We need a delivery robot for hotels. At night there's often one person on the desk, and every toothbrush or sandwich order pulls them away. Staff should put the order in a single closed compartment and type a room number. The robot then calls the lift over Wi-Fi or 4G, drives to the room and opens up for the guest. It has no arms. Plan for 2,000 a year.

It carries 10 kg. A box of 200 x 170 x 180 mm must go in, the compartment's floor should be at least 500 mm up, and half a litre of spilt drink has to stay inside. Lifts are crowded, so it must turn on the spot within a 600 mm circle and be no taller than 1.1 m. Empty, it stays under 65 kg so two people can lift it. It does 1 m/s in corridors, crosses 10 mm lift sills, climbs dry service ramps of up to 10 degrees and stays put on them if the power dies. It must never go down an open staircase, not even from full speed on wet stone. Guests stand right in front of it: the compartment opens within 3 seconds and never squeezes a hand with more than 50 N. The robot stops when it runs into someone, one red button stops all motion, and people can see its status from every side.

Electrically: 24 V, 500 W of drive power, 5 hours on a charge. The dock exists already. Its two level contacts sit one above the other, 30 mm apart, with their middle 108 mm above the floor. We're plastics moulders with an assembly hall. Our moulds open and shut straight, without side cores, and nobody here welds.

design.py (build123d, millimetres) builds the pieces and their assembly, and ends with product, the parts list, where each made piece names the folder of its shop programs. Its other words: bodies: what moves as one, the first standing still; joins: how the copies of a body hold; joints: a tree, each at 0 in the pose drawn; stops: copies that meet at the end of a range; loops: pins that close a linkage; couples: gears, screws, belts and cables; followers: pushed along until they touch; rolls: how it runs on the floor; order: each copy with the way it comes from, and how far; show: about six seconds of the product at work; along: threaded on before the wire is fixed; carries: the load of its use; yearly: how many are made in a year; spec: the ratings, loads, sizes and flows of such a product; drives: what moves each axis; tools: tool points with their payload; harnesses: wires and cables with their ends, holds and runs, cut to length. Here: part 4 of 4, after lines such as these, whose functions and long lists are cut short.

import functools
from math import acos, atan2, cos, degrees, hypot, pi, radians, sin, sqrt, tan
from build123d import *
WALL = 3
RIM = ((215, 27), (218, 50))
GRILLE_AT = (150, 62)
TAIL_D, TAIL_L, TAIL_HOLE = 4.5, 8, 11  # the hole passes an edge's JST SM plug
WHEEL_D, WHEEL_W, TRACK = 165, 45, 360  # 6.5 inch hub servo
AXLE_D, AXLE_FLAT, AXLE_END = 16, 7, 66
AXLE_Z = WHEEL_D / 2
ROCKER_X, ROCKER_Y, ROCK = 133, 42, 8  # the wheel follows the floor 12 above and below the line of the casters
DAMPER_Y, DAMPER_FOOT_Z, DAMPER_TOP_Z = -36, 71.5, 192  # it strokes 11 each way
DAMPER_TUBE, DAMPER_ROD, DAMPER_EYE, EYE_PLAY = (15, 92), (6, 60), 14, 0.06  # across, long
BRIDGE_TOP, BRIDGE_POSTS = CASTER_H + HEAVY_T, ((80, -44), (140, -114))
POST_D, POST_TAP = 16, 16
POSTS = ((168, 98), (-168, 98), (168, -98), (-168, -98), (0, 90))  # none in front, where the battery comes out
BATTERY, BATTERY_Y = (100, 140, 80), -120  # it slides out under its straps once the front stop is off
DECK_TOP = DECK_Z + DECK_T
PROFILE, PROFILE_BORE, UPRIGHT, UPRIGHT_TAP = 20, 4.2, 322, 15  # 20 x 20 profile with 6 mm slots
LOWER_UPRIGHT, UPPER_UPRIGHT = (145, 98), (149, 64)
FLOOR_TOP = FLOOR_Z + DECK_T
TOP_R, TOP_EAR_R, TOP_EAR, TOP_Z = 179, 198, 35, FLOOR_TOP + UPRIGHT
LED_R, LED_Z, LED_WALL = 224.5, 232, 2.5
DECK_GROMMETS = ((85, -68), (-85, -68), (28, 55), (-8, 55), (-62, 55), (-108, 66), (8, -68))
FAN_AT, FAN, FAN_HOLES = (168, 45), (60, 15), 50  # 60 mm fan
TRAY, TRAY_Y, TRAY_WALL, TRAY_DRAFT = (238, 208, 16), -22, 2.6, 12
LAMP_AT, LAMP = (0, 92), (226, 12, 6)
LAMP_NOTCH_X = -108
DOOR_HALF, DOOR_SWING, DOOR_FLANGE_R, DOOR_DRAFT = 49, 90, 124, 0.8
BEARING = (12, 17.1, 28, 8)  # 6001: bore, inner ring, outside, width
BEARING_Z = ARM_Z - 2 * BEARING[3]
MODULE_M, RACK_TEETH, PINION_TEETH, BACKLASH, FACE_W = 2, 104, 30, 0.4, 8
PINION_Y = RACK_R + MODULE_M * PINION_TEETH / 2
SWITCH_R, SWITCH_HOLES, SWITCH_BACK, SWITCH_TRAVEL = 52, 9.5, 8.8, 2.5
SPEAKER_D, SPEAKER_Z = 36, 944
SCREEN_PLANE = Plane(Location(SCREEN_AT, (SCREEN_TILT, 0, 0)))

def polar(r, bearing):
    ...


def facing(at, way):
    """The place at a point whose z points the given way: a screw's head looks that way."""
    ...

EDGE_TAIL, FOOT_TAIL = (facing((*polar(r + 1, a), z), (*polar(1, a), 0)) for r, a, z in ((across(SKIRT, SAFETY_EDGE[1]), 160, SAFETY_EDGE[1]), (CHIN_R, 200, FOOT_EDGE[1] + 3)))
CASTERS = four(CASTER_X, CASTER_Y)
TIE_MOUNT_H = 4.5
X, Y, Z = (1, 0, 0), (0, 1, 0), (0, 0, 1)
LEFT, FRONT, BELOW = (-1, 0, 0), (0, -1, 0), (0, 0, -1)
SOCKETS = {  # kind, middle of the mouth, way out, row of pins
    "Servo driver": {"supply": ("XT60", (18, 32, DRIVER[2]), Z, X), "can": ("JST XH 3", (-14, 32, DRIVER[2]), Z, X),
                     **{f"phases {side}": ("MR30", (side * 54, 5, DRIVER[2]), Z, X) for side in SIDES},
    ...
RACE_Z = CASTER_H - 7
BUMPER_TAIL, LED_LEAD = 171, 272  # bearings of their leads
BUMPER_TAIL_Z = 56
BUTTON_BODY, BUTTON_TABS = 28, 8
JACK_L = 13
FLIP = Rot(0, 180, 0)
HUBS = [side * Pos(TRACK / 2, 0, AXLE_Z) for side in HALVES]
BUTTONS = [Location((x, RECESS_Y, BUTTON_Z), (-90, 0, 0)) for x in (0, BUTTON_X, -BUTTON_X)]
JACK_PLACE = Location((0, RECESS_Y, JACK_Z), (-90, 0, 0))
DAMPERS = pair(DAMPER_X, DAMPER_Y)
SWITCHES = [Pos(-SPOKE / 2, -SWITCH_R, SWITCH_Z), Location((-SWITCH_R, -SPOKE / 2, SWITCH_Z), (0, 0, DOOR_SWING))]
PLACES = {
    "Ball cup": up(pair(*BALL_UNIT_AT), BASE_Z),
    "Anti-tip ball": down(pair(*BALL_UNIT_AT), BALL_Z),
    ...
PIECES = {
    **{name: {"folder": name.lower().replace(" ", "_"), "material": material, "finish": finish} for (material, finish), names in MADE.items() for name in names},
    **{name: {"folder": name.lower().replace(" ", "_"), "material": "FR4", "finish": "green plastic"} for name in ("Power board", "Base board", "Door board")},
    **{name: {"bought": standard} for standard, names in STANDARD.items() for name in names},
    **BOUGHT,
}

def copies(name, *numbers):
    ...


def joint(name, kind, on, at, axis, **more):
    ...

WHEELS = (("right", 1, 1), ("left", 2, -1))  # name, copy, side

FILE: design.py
BODIES = {
    "frame": ["Base plate-1"],
    "door": ["Door-1", "Door arm-1", "Door hub-1", "Curved rack-1", *copies("Door bearing outer", 1, 2), *(c for name in ("Hub dowel", "Hub screw", "Rack screw", "Door screw", "Roller stud", "Roller nut") for c in copies(name))],
    "pinion": ["Pinion-1", "Slip ring-1", "Pinion hub-1", "Gearmotor shaft-1", "Pinion screw-1"],
    "shut switch": ["Switch plunger-1"],
    "open switch": ["Switch plunger-2"],
    "stop": ["Stop mushroom-1"],
    "fan": ["Fan rotor-1"],
}
JOINTS = [
    joint("door", "hinge", "frame", (0, 0, BEARING_Z + BEARING[3]), Z, range=[0, DOOR_SWING]),
    joint("pinion", "hinge", "frame", (0, PINION_Y, TOP_Z), Z),
    joint("shut switch", "slide", "frame", SWITCHES[0].position + (0, 0, 3.2), X, range=[0, SWITCH_TRAVEL]),
    joint("open switch", "slide", "frame", SWITCHES[1].position + (0, 0, 3.2), Y, range=[-SWITCH_TRAVEL, 0]),
    joint("stop", "slide", "frame", BUTTONS[0].position, FRONT, range=[0, 4], holds_by=["Stop button-1", "Stop mushroom-1"]),
    joint("fan", "hinge", "frame", (*FAN_AT, DECK_TOP + 8), Z),
]
for name, k, side in WHEELS:
    both = (2 * k - 1, 2 * k)
    BODIES[f"{name} suspension"] = [*(f"{piece}-{k}" for piece in ("Wheel carrier", "Axle clamp", "Hub stator", "Caster arm", "Caster plate", "Damper screw")), *copies("Caster screw", *range(4 * k - 3, 4 * k + 1)),
                                    *(c for piece in ("Rocker bush", "Clamp screw", "Arm pin", "Arm screw", "Hub bearing inner") for c in copies(piece, *both))]
    BODIES[f"{name} wheel"] = [f"Hub drum-{k}", f"Tyre-{k}", *copies("Hub bearing outer", *both)]
    BODIES[f"{name} damper"], BODIES[f"{name} damper rod"] = [f"Damper tube-{k}"], [f"Damper rod-{k}"]
    BODIES[f"roller {k}"] = [f"Roller-{k}"]
    JOINTS += [joint(f"{name} suspension", "hinge", "frame", (side * ROCKER_X, ROCKER_Y, AXLE_Z), X, range=[-ROCK, ROCK]),
               joint(f"{name} wheel", "hinge", f"{name} suspension", HUBS[k - 1].position, X),
               joint(f"{name} damper", "hinge", "frame", (*DAMPERS[k - 1], DAMPER_TOP_Z), X),
               joint(f"{name} damper rod", "slide", f"{name} damper", (*DAMPERS[k - 1], DAMPER_TOP_Z - DAMPER_TUBE[1]), Z),
               joint(f"roller {k}", "hinge", "door", PLACES["Roller"][k - 1].position, Z)]
for k, (at, on) in enumerate(zip(CASTERS, ("right suspension", "left suspension", "frame", "frame")), 1):
    BODIES[f"swivel {k}"], BODIES[f"caster {k}"] = [f"Caster fork-{k}"], [f"Caster wheel-{k}"]
    JOINTS += [joint(f"swivel {k}", "hinge", on, (*at, RACE_Z), Z), joint(f"caster {k}", "hinge", f"swivel {k}", PLACES["Caster wheel"][k - 1].position, X)]
for k, at in enumerate(PLACES["Anti-tip ball"], 1):
    BODIES[f"ball {k}"] = [f"Anti-tip ball-{k}"]
    JOINTS.append(joint(f"ball {k}", "hinge", "frame", at.position, X))


def joined(names, to, how):
    return [[name, to, how] for name in names]


JOINS = [
    *([f"Rocker bush-{k}", f"Wheel carrier-{(k + 1) // 2}", "press"] for k in range(1, 5)),
    *([f"Arm pin-{k}", f"{piece}-{(k + 1) // 2}", "press"] for k in range(1, 5) for piece in ("Wheel carrier", "Caster arm")),
    *([f"Strip stud-{k}", f"Charging strip-{(k + 1) // 2}", "press"] for k in range(1, 5)),
    *([f"Range sensor-{k}", f"Sensor bezel-{k}", "glue"] for k in range(1, 7)),
    *joined(copies("Hub dowel"), "Door hub-1", "press"),
    *joined(copies("Deck standoff"), "Deck-1", "press"),
    *joined(copies("Door board standoff") + copies("Switch standoff"), "Top plate-1", "press"),
    *joined(copies("Sensor bezel", 1, 2, 3) + ["Safety edge-1", "Foot edge-1"], "Rear skirt-1", "glue"),
    *joined(copies("Sensor bezel", 4, 5, 6), "Front skirt-1", "glue"),
    *joined(copies("Speaker") + ["Screen-1"], "Cap-1", "glue"),
    *joined(copies("LED carrier", 1, 2, 3, 4), "LED strip-1", "glue"),
    *joined(copies("Deck tie mount"), "Deck-1", "glue"),
    *joined(copies("Floor tie mount"), "Bay floor-1", "glue"),
    ["Scanner tie mount-1", "Scanner bracket-1", "glue"],
    *joined(copies("Liner tie mount"), "Liner-1", "glue"),
    *joined(copies("Top tie mount") + ["Bay lamp-1"], "Top plate-1", "glue"),
    ["Spill tray-1", "Liner-1", "rests"],
    ["Battery pad-1", "Battery-1", "glue"],
    ["Slip ring-1", "Pinion hub-1", "press"],
    ["Pinion-1", "Slip ring-1", "press"],
    ["Bumper strip-1", "Rim-2", "glue"],
    ["Pane-1", "Rear shell-1", "glue"],
    ["Pane-2", "Back panel-1", "glue"],
    ["Trim insert-1", "Right shell-1", "press"],
    ["Trim insert-2", "Left shell-1", "press"],
]


# ---------------------------------------------------------------- order of assembly
def put(name, *numbers, way=Z, travel=40):
    """A step: the numbered copies of a piece, or all of them, a list of copies, or a group."""
    names = name if isinstance(name, list) else [name] if name.startswith("@") else copies(name, *numbers)
    return {"put": names, "from": list(way), "travel": travel}


def group(name, *steps):
    return {"group": name, "steps": list(steps)}


def outward(place, sign=1):
    return tuple(Plane(place).z_dir * sign)


def each(name, sign=1):
    """A step for each copy, along its own axis."""
    return [put(name, k, way=outward(at, sign)) for k, at in enumerate(PLACES[name], 1)]


def casters(*numbers):
    units = [put([f"Caster {part}-{k}" for part in ("plate", "fork", "wheel")], way=BELOW, travel=60) for k in numbers]
    return [*units, put("Caster screw", *range(4 * numbers[0] - 3, 4 * numbers[-1] + 1), way=BELOW, travel=110)]


def carrier_unit(name, k, side):
    inward = (-side, 0, 0)
    return group(f"{name} carrier", put("Wheel carrier", k), put("Rocker bush", 2 * k - 1, way=X), put("Rocker bush", 2 * k, way=LEFT),
                 put([f"Damper tube-{k}", f"Damper rod-{k}"], way=inward), put("Damper screw", k, way=inward))


def shaft_end(name, k, side):
    way = (side, 0, 0)
    return [put("Pedestal", k, way=way, travel=70), put(f"@{name} carrier", way=way, travel=50), put("End washer", k, way=way), put("End screw", k, way=way)]


def wheel_unit(name, k):
    both = (2 * k - 1, 2 * k)
    motor = [f"Hub stator-{k}", f"Hub drum-{k}", f"Tyre-{k}", *copies("Hub bearing inner", *both), *copies("Hub bearing outer", *both)]
    return [put(motor, travel=120), put("Axle clamp", k), put("Clamp screw", *both),
            group(f"{name} caster", put("Caster arm", k), *casters(k)), put(f"@{name} caster", travel=180), put("Arm pin", *both), put("Arm screw", *both)]


def skirt_unit(name, *numbers):
    ways = {k: outward(PLACES["Range sensor"][k - 1]) for k in numbers}
    return [put(name), *(put("Sensor bezel", k, way=way) for k, way in ways.items()), *(put("Range sensor", k, way=-Vector(way)) for k, way in ways.items())]


def camera_unit(name, k):
    seat = PLACES["Depth camera"][k - 1]
    return group(name, put("Camera bracket", k), put("Depth camera", k, way=outward(seat)), put("Camera screw", 2 * k - 1, 2 * k, way=outward(seat, -1)))


ORDER = [
    put("Base plate"), *(put([f"Ball cup-{k}", f"Anti-tip ball-{k}"], way=BELOW) for k in (1, 2)),
    put("Stair sensor"), put("Stair sensor screw"), put("Rocker buffer", 1, 2),
    # The shaft lines up both pedestals before their screws are tightened.
    *(carrier_unit(*wheel) for wheel in WHEELS), group("rockers", put("Rocker shaft"), *(step for wheel in WHEELS for step in shaft_end(*wheel))),
    put("@rockers", travel=80), put("Pedestal screw", way=BELOW), put("Shaft set screw"),
    *wheel_unit("right", 1), *wheel_unit("left", 2),
    put("Bridge post"), put("Post screw", 6, 7, 8, 9, way=BELOW),
    group("bridge", put("Caster bridge"), put("Rocker buffer", 3, 4, way=BELOW), *casters(3, 4), put("Battery stop", 1), put("Battery stop screw", 1, 2), put("Battery strap"), put("Strap screw")),
    put("@bridge", travel=180), put("Bridge screw"), put("Counterweight"), put("Weight screw", travel=60),
    group("battery", put("Battery"), put("Battery pad")), put("@battery", way=FRONT, travel=180), put("Battery stop", 2, way=FRONT), put("Battery stop screw", 3, 4),
    *(group(f"contact {k}", put("Charging strip", k), put("Strip stud", 2 * k - 1, 2 * k, way=Y)) for k in (1, 2)),
    group("charger", put("Charging block"), put("@contact 1", way=Y), put("@contact 2", way=Y), put("Strip nut", way=FRONT), put("Terminal nut", way=FRONT),
          put("Charge bracket", way=FRONT), put("Block screw", way=FRONT)),
    put("@charger", travel=130), put("Charge bracket screw"),
    put("Post"), put("Post screw", 1, 2, 3, 4, 5, way=BELOW),
    put("Rim", 1, way=FRONT, travel=220), put("Rim", 2, way=Y, travel=260), put("Rim screw", way=BELOW), put("Bumper strip", way=Y),
    group("scanner", put("Scanner bracket"), put("Scanner"), put("Scanner screw", way=BELOW), put("Scanner tie mount", way=BELOW)),
    group("deck", put("Deck"), put("Deck standoff", way=BELOW), put("Deck grommet"), *each("Deck tie mount"),
          put("Joining tab", 1, 2, way=BELOW), put("Tab screw", 1, 2, 3, 4, way=BELOW), put("Damper hanger", way=BELOW), put("Hanger screw", way=BELOW),
          put("Power board"), put("Base board"), put("Deck board screw"), put("Servo driver"), put("Driver screw"), put(["Fan frame-1", "Fan rotor-1"]), put("Fan screw"),
          put("Upright", 1, 2, 3, 4), put("Upright screw", 1, 2, 3, 4, way=BELOW),
          put("Slot guard", way=BELOW), put("Guard screw", way=BELOW), put("@scanner", way=BELOW, travel=60), put("Scanner bracket screw", way=BELOW)),
    put("@deck", travel=110), put("Deck screw"), put("Damper screw", 3, way=X), put("Damper screw", 4, way=LEFT),
    group("rear skirt", *skirt_unit("Rear skirt", 1, 2, 3), put("Safety edge", way=outward(EDGE_TAIL)), put("Foot edge", way=outward(FOOT_TAIL))),
    group("front skirt", *skirt_unit("Front skirt", 4, 5, 6)),
    put("@front skirt", way=FRONT, travel=260), put("@rear skirt", way=Y, travel=260), put("Skirt lug screw"), *each("Skirt screw"),
    put("LED carrier", 1, 2, 3, 4), {"put": ["LED strip-1"], "in_place": "wound"}, put("Diffuser", 1), put("Diffuser", 2), put("Ring screw"),
    camera_unit("low camera", 1), camera_unit("high camera", 2),
    group("floor", put("Bay floor"), put("Floor grommet"), put("Floor tie mount", way=BELOW),
          put("Spacer", 1, 2, 3, 4), put("Spacer screw", 1, 2, 3, 4, way=BELOW),
          put("Joining tab", 5, 6), put("Tab bolt"), put("Joining tab", 3, 4, way=BELOW), put("Tab nut", way=BELOW),
          put("Computer", way=BELOW), put("Radio", way=BELOW), put("Computer screw", way=BELOW), put("@low camera", way=BELOW), put("Camera bracket screw", 1, 2, way=BELOW)),
    put("@floor", travel=150), put("Upright screw", 5, 6, 7, 8),
    group("drop rangers", put("Drop bracket"), *each("Drop ranger"), *each("Drop ranger screw")),
    group("sill", put("Sill plate"), put("Sill grommet"), put("Joining tab", 7), put("Tab screw", 5, 6), put("@high camera"), put("Camera bracket screw", 3, 4),
          put("@drop rangers", way=BELOW), put("Drop bracket screw", way=BELOW)),
    put("@sill", travel=80), put("Spacer screw", 5, 6, 7, 8),
    put("Shield", way=FRONT, travel=80), put("Shield screw", 1, 2), put("Shield screw", 3, 4, way=BELOW),
    {"put": ["Door track-1"], "path": [[0, 8, 0], [0, 0, 150]]}, put("Track screw"),
    group("right shell", put("Right shell"), put("Trim insert", 1, way=X)), group("left shell", put("Left shell"), put("Trim insert", 2, way=LEFT)),
    put("@right shell", way=X, travel=120), put("@left shell", way=LEFT, travel=120), put("Foot screw"),
    group("liner", put("Liner"), put("Liner tie mount", way=Y)), put("@liner", travel=380), put("Liner screw", way=BELOW, travel=160), put("Spill tray", travel=380),
    group("hub", put("Door hub"), put("Hub dowel"), *(put([f"Door bearing inner-{k}", f"Door bearing outer-{k}"]) for k in (1, 2))),
    group("arm", put("Door arm"), put("Curved rack", way=BELOW), put("Rack screw", way=BELOW)),
    group("pinion", put("Pinion hub"), put("Slip ring"), put("Pinion")),
    group("top", put("Top plate"), put("Switch standoff", way=BELOW), put("Door board standoff"), put("Top grommet"), put("Top tie mount"), put("Bay lamp", way=BELOW),
          put("Joining tab", 8, way=BELOW), put("Tab screw", 7, 8, way=BELOW), put("Door board", way=BELOW), put("Door board screw", way=BELOW),
          put(["Gearmotor-1", "Gearmotor shaft-1"], way=BELOW), put("Gearmotor screw"), put("@pinion"), put("Pinion screw", way=Y),
          put("Pivot post"), put("@hub"), put("Pivot washer", 1, way=BELOW), put("Pivot bolt", way=BELOW, travel=55), put("Pivot washer", 2), put("Pivot nut"),
          put("@arm"), put("Hub screw"), put("Switch plate"), put("Switch plate screw"), put("Door buffer"),
          *(put([f"End switch-{k}", f"Switch plunger-{k}"]) for k in (1, 2)), put("Switch screw"), put("Bay header"), put("Header screw")),
    group("door", put("Door"), *(put([f"Roller stud-{k}", f"Roller-{k}"], way=BELOW) for k in (1, 2)), put("Roller nut")),
    group("cap", put("Cap"), put("Speaker", way=BELOW, travel=110), put("Spacer", 5, 6, way=BELOW, travel=110), put("Cap screw", 1, 2), put(["Screen-1", "Display-1"], way=SCREEN_PLANE.z_dir)),
    # The head stands on its uprights for its test. In service the cap comes off by the two screws in the bay's ceiling.
    group("head", put("@top"), put("Upright", 5, 6, 7, 8, way=BELOW), put("Upright screw", 13, 14, 15, 16), put("@door", travel=320), put("Door screw"),
          put("@cap", travel=110), put("Cap screw", 3, 4, way=BELOW)),
    put("@head", travel=380), put("Upright screw", 9, 10, 11, 12, way=BELOW, travel=160), put("Shoulder screw", way=BELOW),
    group("panel", put("Back panel"), put("Pane", 2, way=Y), put(["Stop button-1", "Stop mushroom-1"], way=Y, travel=60), put("Stop button nut", way=FRONT),
          put(["Power button-1", "Release button-1"], way=Y, travel=60), put("Button nut", way=FRONT), put("Charging socket", way=Y), put("Socket nut", way=FRONT)),
    put("@panel", way=Y, travel=80), put("Panel screw", way=Y),
    group("rear shell", put("Rear shell"), put("Pane", 1, way=Y)),
    put("@rear shell", way=Y, travel=260), put("Front shell", way=FRONT, travel=260),
    put("Side trim", 1, way=X), put("Side trim", 2, way=LEFT), *each("Shell screw"), *each("Trim screw"),
]


# ---------------------------------------------------------------- wiring
def socket(piece, name, k=1):
    kind, at, out, row = SOCKETS[piece][name]
    mouth = Plane(PLACES[piece][k - 1] * Plane(at, row, out).location)
    return {"on": f"{piece}-{k}", "by": kind, "at": list(mouth.origin), "out": list(mouth.z_dir), "row": list(mouth.x_dir)}


def header(board, number, **more):
    return {"board": f"{board} board-1", "ref": f"J{number}", **more}


def terminal(copy, by, at, out, row=X, **more):
    return {"on": copy, "by": by, "at": list(at), "out": list(out), "row": list(row), **more}


def tie(copy, at, along=Z):
    return {"tie": copy, "at": list(at), "along": list(along)}


def mounted(on, k, bundle):
    """A tie through a tie mount, round a bundle of that diameter."""
    seat = Plane(PLACES[f"{on} tie mount"][k - 1]).offset(TIE_MOUNT_H + bundle / 2)
    return tie(f"{on} tie mount-{k}", seat.origin, seat.y_dir)


def breakout(at, along):
    return {"at": list(at), "along": list(along)}


def run(*via, **more):
    return {"via": [list(step) if isinstance(step, tuple) else step for step in via], **more}


def wires(a, b, size, *cores, first=1):
    """Wires pin for pin, from pin first of a and pin 1 of b; a core is its net, colour and amps."""
    return [[net, f"{a}.{first + k}", f"{b}.{1 + k}", f"{size} {colour}", amps] for k, (net, colour, amps) in enumerate(cores)]


def supply(net, amps):
    return (net, "red", amps), ("GND", "black", amps)


def usb(a, b, amps):
    return {"kind": "USB cable", "d": 3.8, "from": a, "to": b, "amps": amps}


def harness(name, after, ends, holds, runs, wires=(), cables=()):
    return {"name": name, "after": after, "ends": ends, "holds": holds, "runs": runs, "wires": list(wires), "cables": list(cables)}


CAN = ("CANH", "yellow", 0.05), ("CANL", "green", 0.05)
PHASES = ("U", "yellow", 10.4), ("V", "green", 10.4), ("W", "blue", 10.4)
BRAKE = supply("BRAKE", 0.35)
LINK = (("+12V", "red", 0.85), ("GND", "black", 1.55), *supply("+5V", 0.35), ("DRIVE_EN", "orange", 0.01), *CAN, ("BRAKE", "red", 0.7), ("HOLD", "orange", 0.01),
        *((f"{net}_SENSE", colour, 0.01) for net, colour in (("STOP", "violet"), ("RELEASE", "grey"), ("BATTERY", "brown"), ("DOCK", "blue"), ("CURRENT", "white"), ("DRIVE", "pink"))),
        ("PRECHARGE_EN", "orange", 0.01))
FEEDBACK = (*supply("+5V_ENCODER", 0.08), *((net, colour, 0.01) for net, colour in (("HALL_U", "yellow"), ("HALL_V", "green"), ("HALL_W", "blue"), ("A", "white"), ("B", "grey"), ("NTC", "brown"))))
CHASSIS_BUILT, FLOOR_ON, SILL_ON, TOP_BUILT, TOP_ON = "Deck screw-1", "Upright screw-5", "Spacer screw-5", "Header screw-1", "Shoulder screw-1"
BESIDE_UPRIGHT = LOWER_UPRIGHT[0] - PROFILE / 2
BEFORE_UPRIGHT = LOWER_UPRIGHT[1] - PROFILE / 2


def wheel_harness(name, k, side):
    at = lambda x, y, z: (side * x, y, z)
    cores = [("phases", "AWG18 silicone", PHASES), ("feedback", "AWG26", FEEDBACK), ("brake", "AWG26", BRAKE)]
    axle_end = Plane(at(TRACK / 2 - AXLE_END, 0, AXLE_Z), Y, at(-1, 0, 0))
    leads = [f"{plug}{n}" for plug, _, nets in cores for n in range(1, len(nets) + 1)]
    pins = {lead: list(axle_end.from_local_coords(polar(r, 360 * n / len(ring)))) for r, ring in ((1.5, leads[:3]), (3.3, leads[3:])) for n, lead in enumerate(ring)}
    return harness(
        f"{name.capitalize()} wheel", CHASSIS_BUILT,
        {"motor": terminal(f"Hub stator-{k}", "lead", axle_end.origin, axle_end.z_dir, Y, pins=pins), "brake": header("Base", 7 + k, keyed="both sockets are alike"),
         **{plug: socket("Servo driver", f"{plug} {side}") for plug in ("phases", "feedback")}},
        {"tie": mounted("Deck", k, 7), "fork": breakout(at(68, -105, 290), at(-0.4, -0.7, 0.6)), "branch": breakout(at(83, -75, 246), at(-0.1, -0.4, 0.9))},
        [run("motor", 195, at(85, 5, 97), at(80, 30, 150), at(85, 20, 200), "tie", 85, at(85, -45, 211), at(85, -68, 224), "branch", 58, "fork", cover="sleeve"),
         run("fork", 70, at(57, -132, 298), "phases"), run("fork", 95, at(42, -135, 300), "feedback"), run("branch", 115, at(74, -66, 276), at(40, -42, 274), "brake", cover="twisted")],
        [[net, f"{plug}.{n}", f"motor.{plug}{n}", f"{size} {colour}", amps] for plug, size, nets in cores for n, (net, colour, amps) in enumerate(nets, 1)])


def sensor_ends(piece, *numbers):
    return {f"{piece.split()[0].lower()}{k}": socket(piece, "io", k) | {"keyed": "numbered sleeve"} for k in numbers}


def sensor_wires(plug, *ends, amps=0.02):
    """Three pins of the plug for each sensor in turn."""
    return [w for k, end in enumerate(ends) for w in wires(plug, end, "AWG26", *supply("+5V", amps), (end.upper(), "white", 0.01), first=3 * k + 1)]


GUARDS = {  # copy, where its lead leaves it, and the plug pair at the lead's end
    "bumper": ("Bumper strip-1", facing((*polar(RIM[1][0] + 1, BUMPER_TAIL), BUMPER_TAIL_Z), Z), facing((44, 214, 92), Z)),
    "edge": ("Safety edge-1", EDGE_TAIL * Pos(0, 0, -TAIL_L) * FLIP, facing((78, 186, 156), FRONT)),
    "foot": ("Foot edge-1", FOOT_TAIL * Pos(0, 0, -TAIL_L) * FLIP, facing((-76, 212, 116), Z)),
}


def guard_plug(name, sign, mate):
    """One half of the plug pair between a contact guard and the chassis loom."""
    place = GUARDS[name][2]
    return {"by": "JST SM 2", "at": list(place.position), "out": list(outward(place, sign)), "row": list(X), "mates": mate, "keyed": "numbered sleeve"}


def guard_wires(a, b, name, first=1):
    return wires(a, b, "AWG24", (name.upper(), "blue", 0.01), ("GND", "black", 0.01), first=first)


def guard_lead(name, length):
    """A contact guard comes with this lead and its plug."""
    copy, tail, _ = GUARDS[name]
    ends = {"switch": terminal(copy, "lead", tail.position, outward(tail), Plane(tail).x_dir, pitch=1.5), "plug": guard_plug(name, -1, f"Chassis.{name}")}
    return harness(f"{name.capitalize()} lead", copy, ends, {}, [run("switch", length, "plug")], guard_wires("plug", "switch", name))


def button(copy, place):
    return terminal(copy, "spade 2.8", (place * Pos(0, 0, -BUTTON_BODY)).position, FRONT, pitch=BUTTON_TABS)


# Rails
#   VBAT        battery                            24 V, 25 A, fused at 30 A; power button and base board both hold the main relay, and the board lets go with a tenth of the charge left
#   CHARGE      dock, through an ideal diode       29.4 V, 7 A, fused at 10 A: 4 h to fill while switched on
#   HAND_CHARGE charging socket, through a diode   29.4 V, 2 A, fused at 3 A; it also feeds the release button when the pack has tripped
#   STOP        stop button                        1.1 A, fused at 2 A; it alone feeds the stop relay, the precharge, the brakes and the door's motor
#   +24V_DRIVE  stop relay, after precharge        21 A; the stop button or the base board opens relay and precharge switch, and only a reset on the screen closes them
#   BRAKE       STOP, or the release button        0.7 A; without it springs hold both wheels
#   +24V_DOOR   main relay                         0.6 A, fused at 1.5 A; the door board makes 12 V, 1 A and 3.3 V of it
#   +12V_PC     power board U1, good for 5 A       3 A, for the computer and its USB loads
#   +12V        power board U2                     0.95 A, fused at 2 A, for light ring and fan
#   +5V         power board U3                     0.35 A, fused at 1 A, for base board and sensors
# Loads, each with its driver or input and its harness
#   hub motors, Hall sensors, encoders   servo driver                           Right wheel, Left wheel
#   wheel brakes                         power board Q3, by base J8 and J9      Right wheel, Left wheel
#   door motor                           door board J2, H bridge                Door motor
#   end switches                         door board J3                          End switches
#   three buttons, charging socket       power board J6                         Riser
#   leading sensors                      base board J2 and J3                   Chassis
#   bumper, safety edge, foot edge       base board J3, watched by their 8k2    Chassis, and a plug pair to each one's lead
#   sensors on the face's side           base board J7                          Face sensors
#   drop rangers                         base board J10                         Drop rangers
#   light ring, bay lamp, fan            base J4, door J4, power J8             Light ring, Bay lamp, Fan
#   scanner, cameras, radio, screen      computer, by USB                       Scanner, Low camera, Upper data, Radio
#   loudspeakers                         the screen's amplifier                 Speakers
HARNESSES = [
    harness("Battery", CHASSIS_BUILT,
            {"board": header("Power", 1, keyed="pins on the board here, sockets for the drives"),
             "pack": terminal("Battery-1", "lead", (DECK_GROMMETS[2][0], BATTERY_Y + BATTERY[1] / 2, BRIDGE_TOP + BATTERY[2] - 10), Y, LEFT, pitch=5)}, {},
            [run("pack", 290, (28, 25, 188), (28, 55, 226), (28, 62, 280), (28, 95, 290), "board")], wires("board", "pack", "AWG12 silicone", *supply("VBAT", 25)[::-1])),
    harness("Drive supply", CHASSIS_BUILT, {"board": header("Power", 2), "driver": socket("Servo driver", "supply")}, {"tie": mounted("Deck", 3, 8)},
            [run("board", 155, (56, 88, 285), (70, 40, 242), "tie", 175, (66, -45, 248), (36, -98, 300), "driver")], wires("board", "driver", "AWG12 silicone", *supply("+24V_DRIVE", 21)[::-1])),
    *(wheel_harness(*wheel) for wheel in WHEELS),
    harness("Chassis", CHASSIS_BUILT,
            {"power": header("Power", 3), "base": header("Base", 3), "ranges": header("Base", 2), **sensor_ends("Stair sensor", 1), **sensor_ends("Range sensor", 1, 2, 3),
             "plus": terminal("Strip stud-4", "ring M4", PLACES["Terminal nut"][1].position, BELOW, FRONT), "minus": terminal("Strip stud-1", "ring M4", PLACES["Terminal nut"][0].position, Z, FRONT),
             **{name: guard_plug(name, 1, f"{name.capitalize()} lead.plug") for name in GUARDS}},
            {"nose": mounted("Scanner", 1, 7), "post": tie("Post-5", (-POST_D / 2 - 4, POSTS[4][1], 165)), "fork": breakout((-58, 40, 268), (0.3, -0.6, 0.7))},
            [run("minus", 85, (35, 224, 112), (26, 208, 118), "nose"), run("plus", 85, (-35, 224, 104), (-26, 208, 112), "nose"), run("stair1", 95, (0, 184, 92), (0, 200, 118), "nose"),
             run("bumper", 85, "nose"), run("edge", 150, (58, 158, 150), (42, 196, 138), (16, 206, 130), "nose"), run("foot", 135, (-66, 204, 156), (-40, 206, 138), (-16, 204, 130), "nose"),
             run("range2", 105, (-16, 212, 160), (-14, 214, 138), "nose"), run("nose", 150, (-2, 134, 110), (-12, 98, 122), "post", cover="braid"),
             run("range1", 225, (120, 115, 160), (20, 72, 146), (-10, 78, 142), "post"), run("range3", 195, (-120, 115, 160), (-30, 92, 142), "post"),
             run("post", 175, (-8, 55, 224), (-8, 65, 265), (-8, 95, 272), "power"), run("post", 150, (-45, 64, 200), (-62, 55, 224), "fork", cover="braid"),
             run("fork", 70, (-48, 14, 278), "base"), run("fork", 95, (-47, -2, 284), "ranges")],
            [["CHARGE", "power.2", "plus.1", "AWG18 silicone red", 7], ["GND", "power.1", "minus.1", "AWG18 silicone black", 7],
             *sensor_wires("base", "stair1"), *sensor_wires("ranges", "range1", "range2", "range3"),
             *(w for k, name in enumerate(GUARDS) for w in guard_wires("base", name, name, 5 + 2 * k))]),
    guard_lead("bumper", 28), guard_lead("edge", 35), guard_lead("foot", 58),
    harness("Face sensors", CHASSIS_BUILT, {"base": header("Base", 7), **sensor_ends("Stair sensor", 2), **sensor_ends("Range sensor", 4, 5, 6)},
            {"inner": mounted("Deck", 6, 5), "outer": mounted("Deck", 7, 5)},
            [run("base", 165, (8, -42, 268), (8, -64, 256), (8, -68, 224), (8, -90, 212), "inner", 46, "outer", cover="braid"),
             run("outer", 220, (-15, -198, 210), (-110, -150, 185), (-140, -135, 168), "range4"), run("outer", 205, (30, -198, 210), (110, -150, 185), (140, -135, 168), "range6"),
             run("outer", 112, (12, -212, 200), (10, -196, 176), "range5"), run("outer", 275, (28, -212, 195), (45, -220, 115), (25, -205, 86), "stair2")],
            sensor_wires("base", "range4", "range5", "range6", "stair2")),
    harness("Board link", CHASSIS_BUILT, {"power": header("Power", 4), "base": header("Base", 1)}, {}, [run("power", 150, (-36, 88, 284), (-24, 38, 284), "base", cover="twisted")],
            wires("power", "base", "AWG24", *LINK)),
    harness("Drive bus", CHASSIS_BUILT, {"base": header("Base", 5), "driver": socket("Servo driver", "can")}, {}, [run("base", 125, (-14, -50, 275), (-14, -95, 288), "driver", cover="twisted")],
            wires("base", "driver", "AWG26", *CAN, ("GND", "black", 0.05))),
    harness("Fan", CHASSIS_BUILT, {"power": header("Power", 8), "fan": terminal("Fan frame-1", "lead", (FAN_AT[0] - FAN[0] / 2, FAN_AT[1] + 18, DECK_TOP + 6), LEFT, Y, pitch=1.5)}, {},
            [run("fan", 115, (112, 72, 240), (82, 112, 264), "power", cover="twisted")], wires("power", "fan", "AWG26", *supply("+12V", 0.1))),
    harness("Light ring", "Ring screw-1", {"base": header("Base", 4), "strip": terminal("LED strip-1", "lead", (*polar(LED_R + 0.8, LED_LEAD), LED_Z + 17), Z, Y, pitch=2)},
            {"edge": mounted("Deck", 5, 3), "tie": mounted("Deck", 4, 3)},
            [run("strip", 105, (-212, -6, 267), "edge", 100, (-100, 30, 234), "tie", 90, (-78, -22, 245), (-55, -24, 262), "base")],
            wires("base", "strip", "AWG24", ("+12V", "red", 0.85), ("RING", "green", 0.01), ("GND", "black", 0.85))),
    harness("Scanner", FLOOR_ON, {"scanner": socket("Scanner", "usb"), "computer": socket("Computer", "scanner")},
            {name: tie("Upright-2", (-LOWER_UPRIGHT[0], BEFORE_UPRIGHT - 2, z)) for name, z in (("low", 310), ("high", 430))},
            [run("scanner", 275, (-85, 150, 160), (-102, 108, 168), (-106, 78, 192), (-108, 66, 224), "low", 121, "high", 170, (-125, 84, 490), (-72, 68, 512), "computer")], cables=[usb("computer", "scanner", 0.5)]),
    harness("Serial", FLOOR_ON, {"base": header("Base", 6), "computer": socket("Computer", "serial")},
            {name: tie("Upright-1", (BESIDE_UPRIGHT - 1.2, LOWER_UPRIGHT[1], z)) for name, z in (("low", 360), ("high", 470))},
            [run("base", 205, (45, 30, 295), (120, 90, 330), "low", 121, "high", 160, (115, 85, 515), (66, 45, 528), "computer", cover="twisted")],
            wires("base", "computer", "AWG26", ("TX>RX", "white", 0.01), ("RX>TX", "blue", 0.01), ("GND", "black", 0.01))),
    harness("Radio", FLOOR_ON, {"radio": socket("Radio", "usb"), "computer": socket("Computer", "radio")}, {},
            [run("radio", 140, (-105, -122, 530), (-123, -82, 522), "computer")], cables=[usb("computer", "radio", 0.6)]),
    harness("Low camera", FLOOR_ON, {"camera": socket("Depth camera", "usb"), "computer": socket("Computer", "low camera")}, {},
            [run("computer", 160, (-8, 70, 490), (-32, 110, 435), "camera")], cables=[usb("computer", "camera", 0.4)]),
    harness("Drop rangers", SILL_ON, {"base": header("Base", 10), **sensor_ends("Drop ranger", 1, 2, 3)},
            {**{name: tie("Upright-1", (LOWER_UPRIGHT[0], BEFORE_UPRIGHT - 2.5, z)) for name, z in (("low", 340), ("high", 450))}, "fork": breakout((62, 135, 584), (-0.9, 0, 0.4))},
            [run("base", 205, (58, 2, 282), (135, 72, 305), "low", 111, "high", 215, (140, 76, 490), (110, 100, 505), (84, 140, 530), (82, 142, 552), "fork", cover="braid"),
             run("fork", 72, (26, 146, 596), "drop1"), run("fork", 98, (4, 142, 596), "drop2"), run("fork", 122, (-20, 142, 596), "drop3")],
            sensor_wires("base", "drop1", "drop2", "drop3", amps=0.04)),
    harness("Riser", TOP_ON,
            {"link": header("Power", 5), "panel": header("Power", 6), "feed": header("Power", 7), "computer": socket("Computer", "supply"), "door": header("Door", 1),
             **{name.lower(): button(f"{name} button-1", place) for name, place in zip(("Stop", "Power", "Release"), BUTTONS)},
             "jack": terminal("Charging socket-1", "spade 2.8", (JACK_PLACE * Pos(0, 0, -JACK_L)).position, FRONT, pitch=5)},
            {**{name: tie("Upright-2", (4 - BESIDE_UPRIGHT, LOWER_UPRIGHT[1], z)) for name, z in (("low", 340), ("high", 460))},
             "floor": mounted("Floor", 2, 3.5), "bay": mounted("Liner", 1, 7.5), "top": mounted("Liner", 2, 7.5), "fork": breakout((-40, 128, 812), X)},
            [run("link", 145, "low"), run("panel", 135, "low"), run("feed", 120, "low"), run("high", 145, (-110, 108, 515), (-66, 102, 538), "floor", 70, "computer"),
             run("low", 121, "high", 260, (-90, 132, 525), (-80, 140, 550), (-80, 140, 610), "bay", 91, "top", 75, (-70, 122, 803), "fork", cover="braid"), run("top", 90, "door", cover="twisted"),
             run("fork", 85, (-10, 122, 795), "stop"), run("fork", 120, (25, 122, 800), "power"), run("fork", 85, (-22, 120, 800), (-36, 124, 782), "release"),
             run("fork", 120, (-16, 120, 775), "jack")],
            [*wires("link", "door", "AWG22", ("+24V_DOOR", "red", 0.6), ("GND", "black", 1), *CAN, ("STOP", "violet", 0.36)), *wires("feed", "computer", "AWG20", *supply("+12V_PC", 3)),
             *wires("panel", "power", "AWG22", ("BUTTON", "red", 0.05), ("POWER_ON", "orange", 0.05)),
             *wires("panel", "release", "AWG22", ("BUTTON", "red", 0.7), ("RELEASE", "grey", 0.7), first=3),
             *wires("panel", "stop", "AWG22", ("STOP_FEED", "brown", 1.1), ("STOP", "violet", 1.1), first=5), *wires("panel", "jack", "AWG22", *supply("HAND_CHARGE", 2), first=7)]),
    harness("Upper data", TOP_ON,
            {"port1": socket("Computer", "high camera"), "port2": socket("Computer", "screen"), "camera": socket("Depth camera", "usb", 2), "screen": socket("Screen", "usb")},
            {"floor": mounted("Floor", 1, 7), "bay": mounted("Liner", 3, 7), "top": mounted("Liner", 4, 4)},
            [run("port1", 90, "floor"), run("port2", 80, "floor"), run("floor", 195, (68, 124, 537), (80, 140, 550), (80, 140, 610), "bay", cover="ties"), run("bay", 110, (80, 118, 722), (48, 122, 732), "camera"),
             run("bay", 91, "top", 255, (76, 156, 815), (58, 165, 850), (54, 165, 878), (50, 138, 918), "screen")], cables=[usb("port1", "camera", 0.4), usb("port2", "screen", 0.1)]),

    harness("Door motor", TOP_BUILT, {"door": header("Door", 2), "motor": terminal("Gearmotor-1", "lead", (88, PINION_Y, TOP_Z - 33.5), BELOW, pitch=2)}, {},
            [run("motor", 150, (66, 131, 824), (-14, 128, 826), "door", cover="twisted")], wires("door", "motor", "AWG24", ("MOTOR_A", "red", 0.3), ("MOTOR_B", "black", 0.3))),
    harness("Bay lamp", TOP_BUILT, {"door": header("Door", 4), "lamp": terminal("Bay lamp-1", "lead", (LAMP_NOTCH_X, LAMP_AT[1] + LAMP[1] / 2, TOP_Z - LAMP[2] / 2), Y, pitch=1.5)}, {},
            [run("lamp", 85, (-108, 114, 872), (-108, 126, 855), (-100, 133, 840), "door")], wires("door", "lamp", "AWG24", ("+12V", "red", 0.17), ("LAMP", "black", 0.17))),
    harness("End switches", TOP_BUILT,
            {"door": header("Door", 3), **{name: terminal(f"End switch-{k}", "solder", (at * Pos(-15, 0, 3.2)).position, -Plane(at).x_dir, Plane(at).y_dir, pitch=8) for k, name, at in zip((1, 2), ("shut", "open"), SWITCHES)}},
            {"side": mounted("Top", 1, 2.5), "back": mounted("Top", 2, 2.5), "corner": mounted("Top", 3, 2.5), "entry": mounted("Top", 4, 2.5),
             "fork": breakout((-78, -72, 906), (0.8, 0.6, 0.2))},
            [run("door", 200, (-22, 166, 834), (40, 171, 845), (54, 170, 878), (42, 182, 892), "entry", 72, (-12, 178, 898), "back", 125, (-95, 150, 885), "corner", 86, "side", 115, (-112, -55, 892), "fork", cover="sleeve"),
             run("fork", 55, "shut"), run("fork", 55, "open")],
            [*wires("door", "shut", "AWG26", ("SHUT", "white", 0.01), ("GND", "black", 0.01)), *wires("door", "open", "AWG26", ("OPEN", "blue", 0.01), ("GND", "black", 0.01), first=3)]),
    harness("Screen supply", "Door screw-1", {"door": header("Door", 5), "screen": socket("Screen", "supply") | {"keyed": "the motor's lead cannot reach it"}}, {},
            [run("door", 265, (-14, 154, 828), (38, 162, 838), (47, 161, 878), (42, 142, 922), "screen", cover="twisted")],
            [["+12V", "door.1", "screen.1", "AWG22 red", 0.85], ["GND", "door.3", "screen.2", "AWG22 black", 0.85]]),
    harness("Speakers", "Screen-1",
            {"screen": socket("Screen", "sound"), **{name: terminal(f"Speaker-{k}", "lead", (side * (GRILLE_AT[0] - 9), GRILLE_AT[1], SPEAKER_Z - 9), (-side, 0, 0), Y, pitch=1.5) for name, k, side in WHEELS}}, {},
            [run("screen", 160, (side * 25, 56, 932), (side * 85, 52, 932), name, cover="twisted") for name, _, side in WHEELS],
            [w for name, k, _ in WHEELS for w in wires("screen", name, "AWG26", (f"SOUND{k}+", "red", 0.5), (f"SOUND{k}-", "black", 0.5), first=2 * k - 1)]),
]

DOOR_RATIO = RACK_TEETH / PINION_TEETH
PAYLOAD_KG = 10
product = {
    "name": "Hotel delivery robot",
    "yearly": 2000,
    "pieces": PIECES,
    "bodies": BODIES,
    "joins": JOINS,
    "joints": JOINTS,
    "stops": [
        {"joint": "door", "at": 0, "between": ["Door arm-1", "Door buffer-1"]},
        {"joint": "door", "at": DOOR_SWING, "between": ["Door arm-1", "Door buffer-2"]},
        *({"joint": f"{name} suspension", "at": at, "between": [f"Wheel carrier-{k}", f"Rocker buffer-{buffer}"]} for name, k, _ in WHEELS for at, buffer in ((ROCK, k), (-ROCK, k + 2))),
    ],
    "loops": [{"between": [f"{name} damper rod", f"{name} suspension"], "at": [*DAMPERS[k - 1], DAMPER_FOOT_Z], "axis": list(X)} for name, k, _ in WHEELS],
    "couples": [{"follows": "pinion", "drive": "door", "ratio": -DOOR_RATIO, "between": ["Pinion-1", "Curved rack-1"]}],
    "followers": [{"joint": f"{end} switch", "between": [f"Switch plunger-{k}", "Door arm-1"], "toward": 1} for k, end in enumerate(("shut", "open"), 1)],
    "rolls": {"along": list(Y), "wheels": [*([f"{name} wheel", f"Tyre-{k}"] for name, k, _ in WHEELS), *([f"caster {k}", f"Caster wheel-{k}"] for k in range(1, 5))]},
    "drives": [
        # Capped at 1 m/s, though the motors reach 1.2; it cruises at 0.8, and brakes from that in 150 mm on a dry floor and 245 on wet stone (friction 0.3). It takes sills and ramps at 0.3 m/s.
        # Loaded, the tyres carry 300 N at rest and under braking; the brakes give 145 N, and the trailing casters stay down up to 168.
        # 10 degrees take 112 N and a friction of 0.38 (0.4 empty); at 0.5 it stops on them in 120 mm. A 10 mm step takes 146 N and 0.34.
        *({"joint": f"{name} wheel", "by": [f"Hub stator-{k}", f"Hub drum-{k}"], "rated": 6.5, "peak": 13, "speed": 695, "brake": True} for name, k, _ in WHEELS),
        {"joint": "door", "by": ["Gearmotor-1", "Gearmotor shaft-1"], "rated": 3, "peak": 5, "speed": 38, "brake": True},  # 25 N at its edge; no brake, but a worm that locks itself, behind a ring that slips at 35 N
        {"joint": "fan", "by": ["Fan frame-1", "Fan rotor-1"], "rated": 0.002, "peak": 0.004, "speed": 21000},
    ],
    "tools": [{"on": "Spill tray-1", "at": [0, TRAY_Y, FLOOR_TOP + WALL + TRAY_WALL], "payload_kg": PAYLOAD_KG}],
    "carries": [{"on": ["Spill tray-1"], "newtons": 10 * PAYLOAD_KG}],
    "harnesses": HARNESSES,
    "order": ORDER,
    "show": [
        {"light": True, "seconds": 0.3},
        {"move": {f"swivel {k}": 180 for k in range(1, 5)}, "seconds": 0.3},
        {"move": {"roll": 700}, "seconds": 1.6},
        {"move": {"door": DOOR_SWING}, "seconds": 2.4},
        {"move": {"door": 0}, "seconds": 2.4},
        {"move": {f"swivel {k}": 0 for k in range(1, 5)}, "seconds": 0.3},
        {"move": {"roll": 550}, "seconds": 1.5},
    ],
    "spec": {"size": [500, 510, 980], "grams": 50000, "volts": 24, "watts": 500, "run_hours": 5},
}
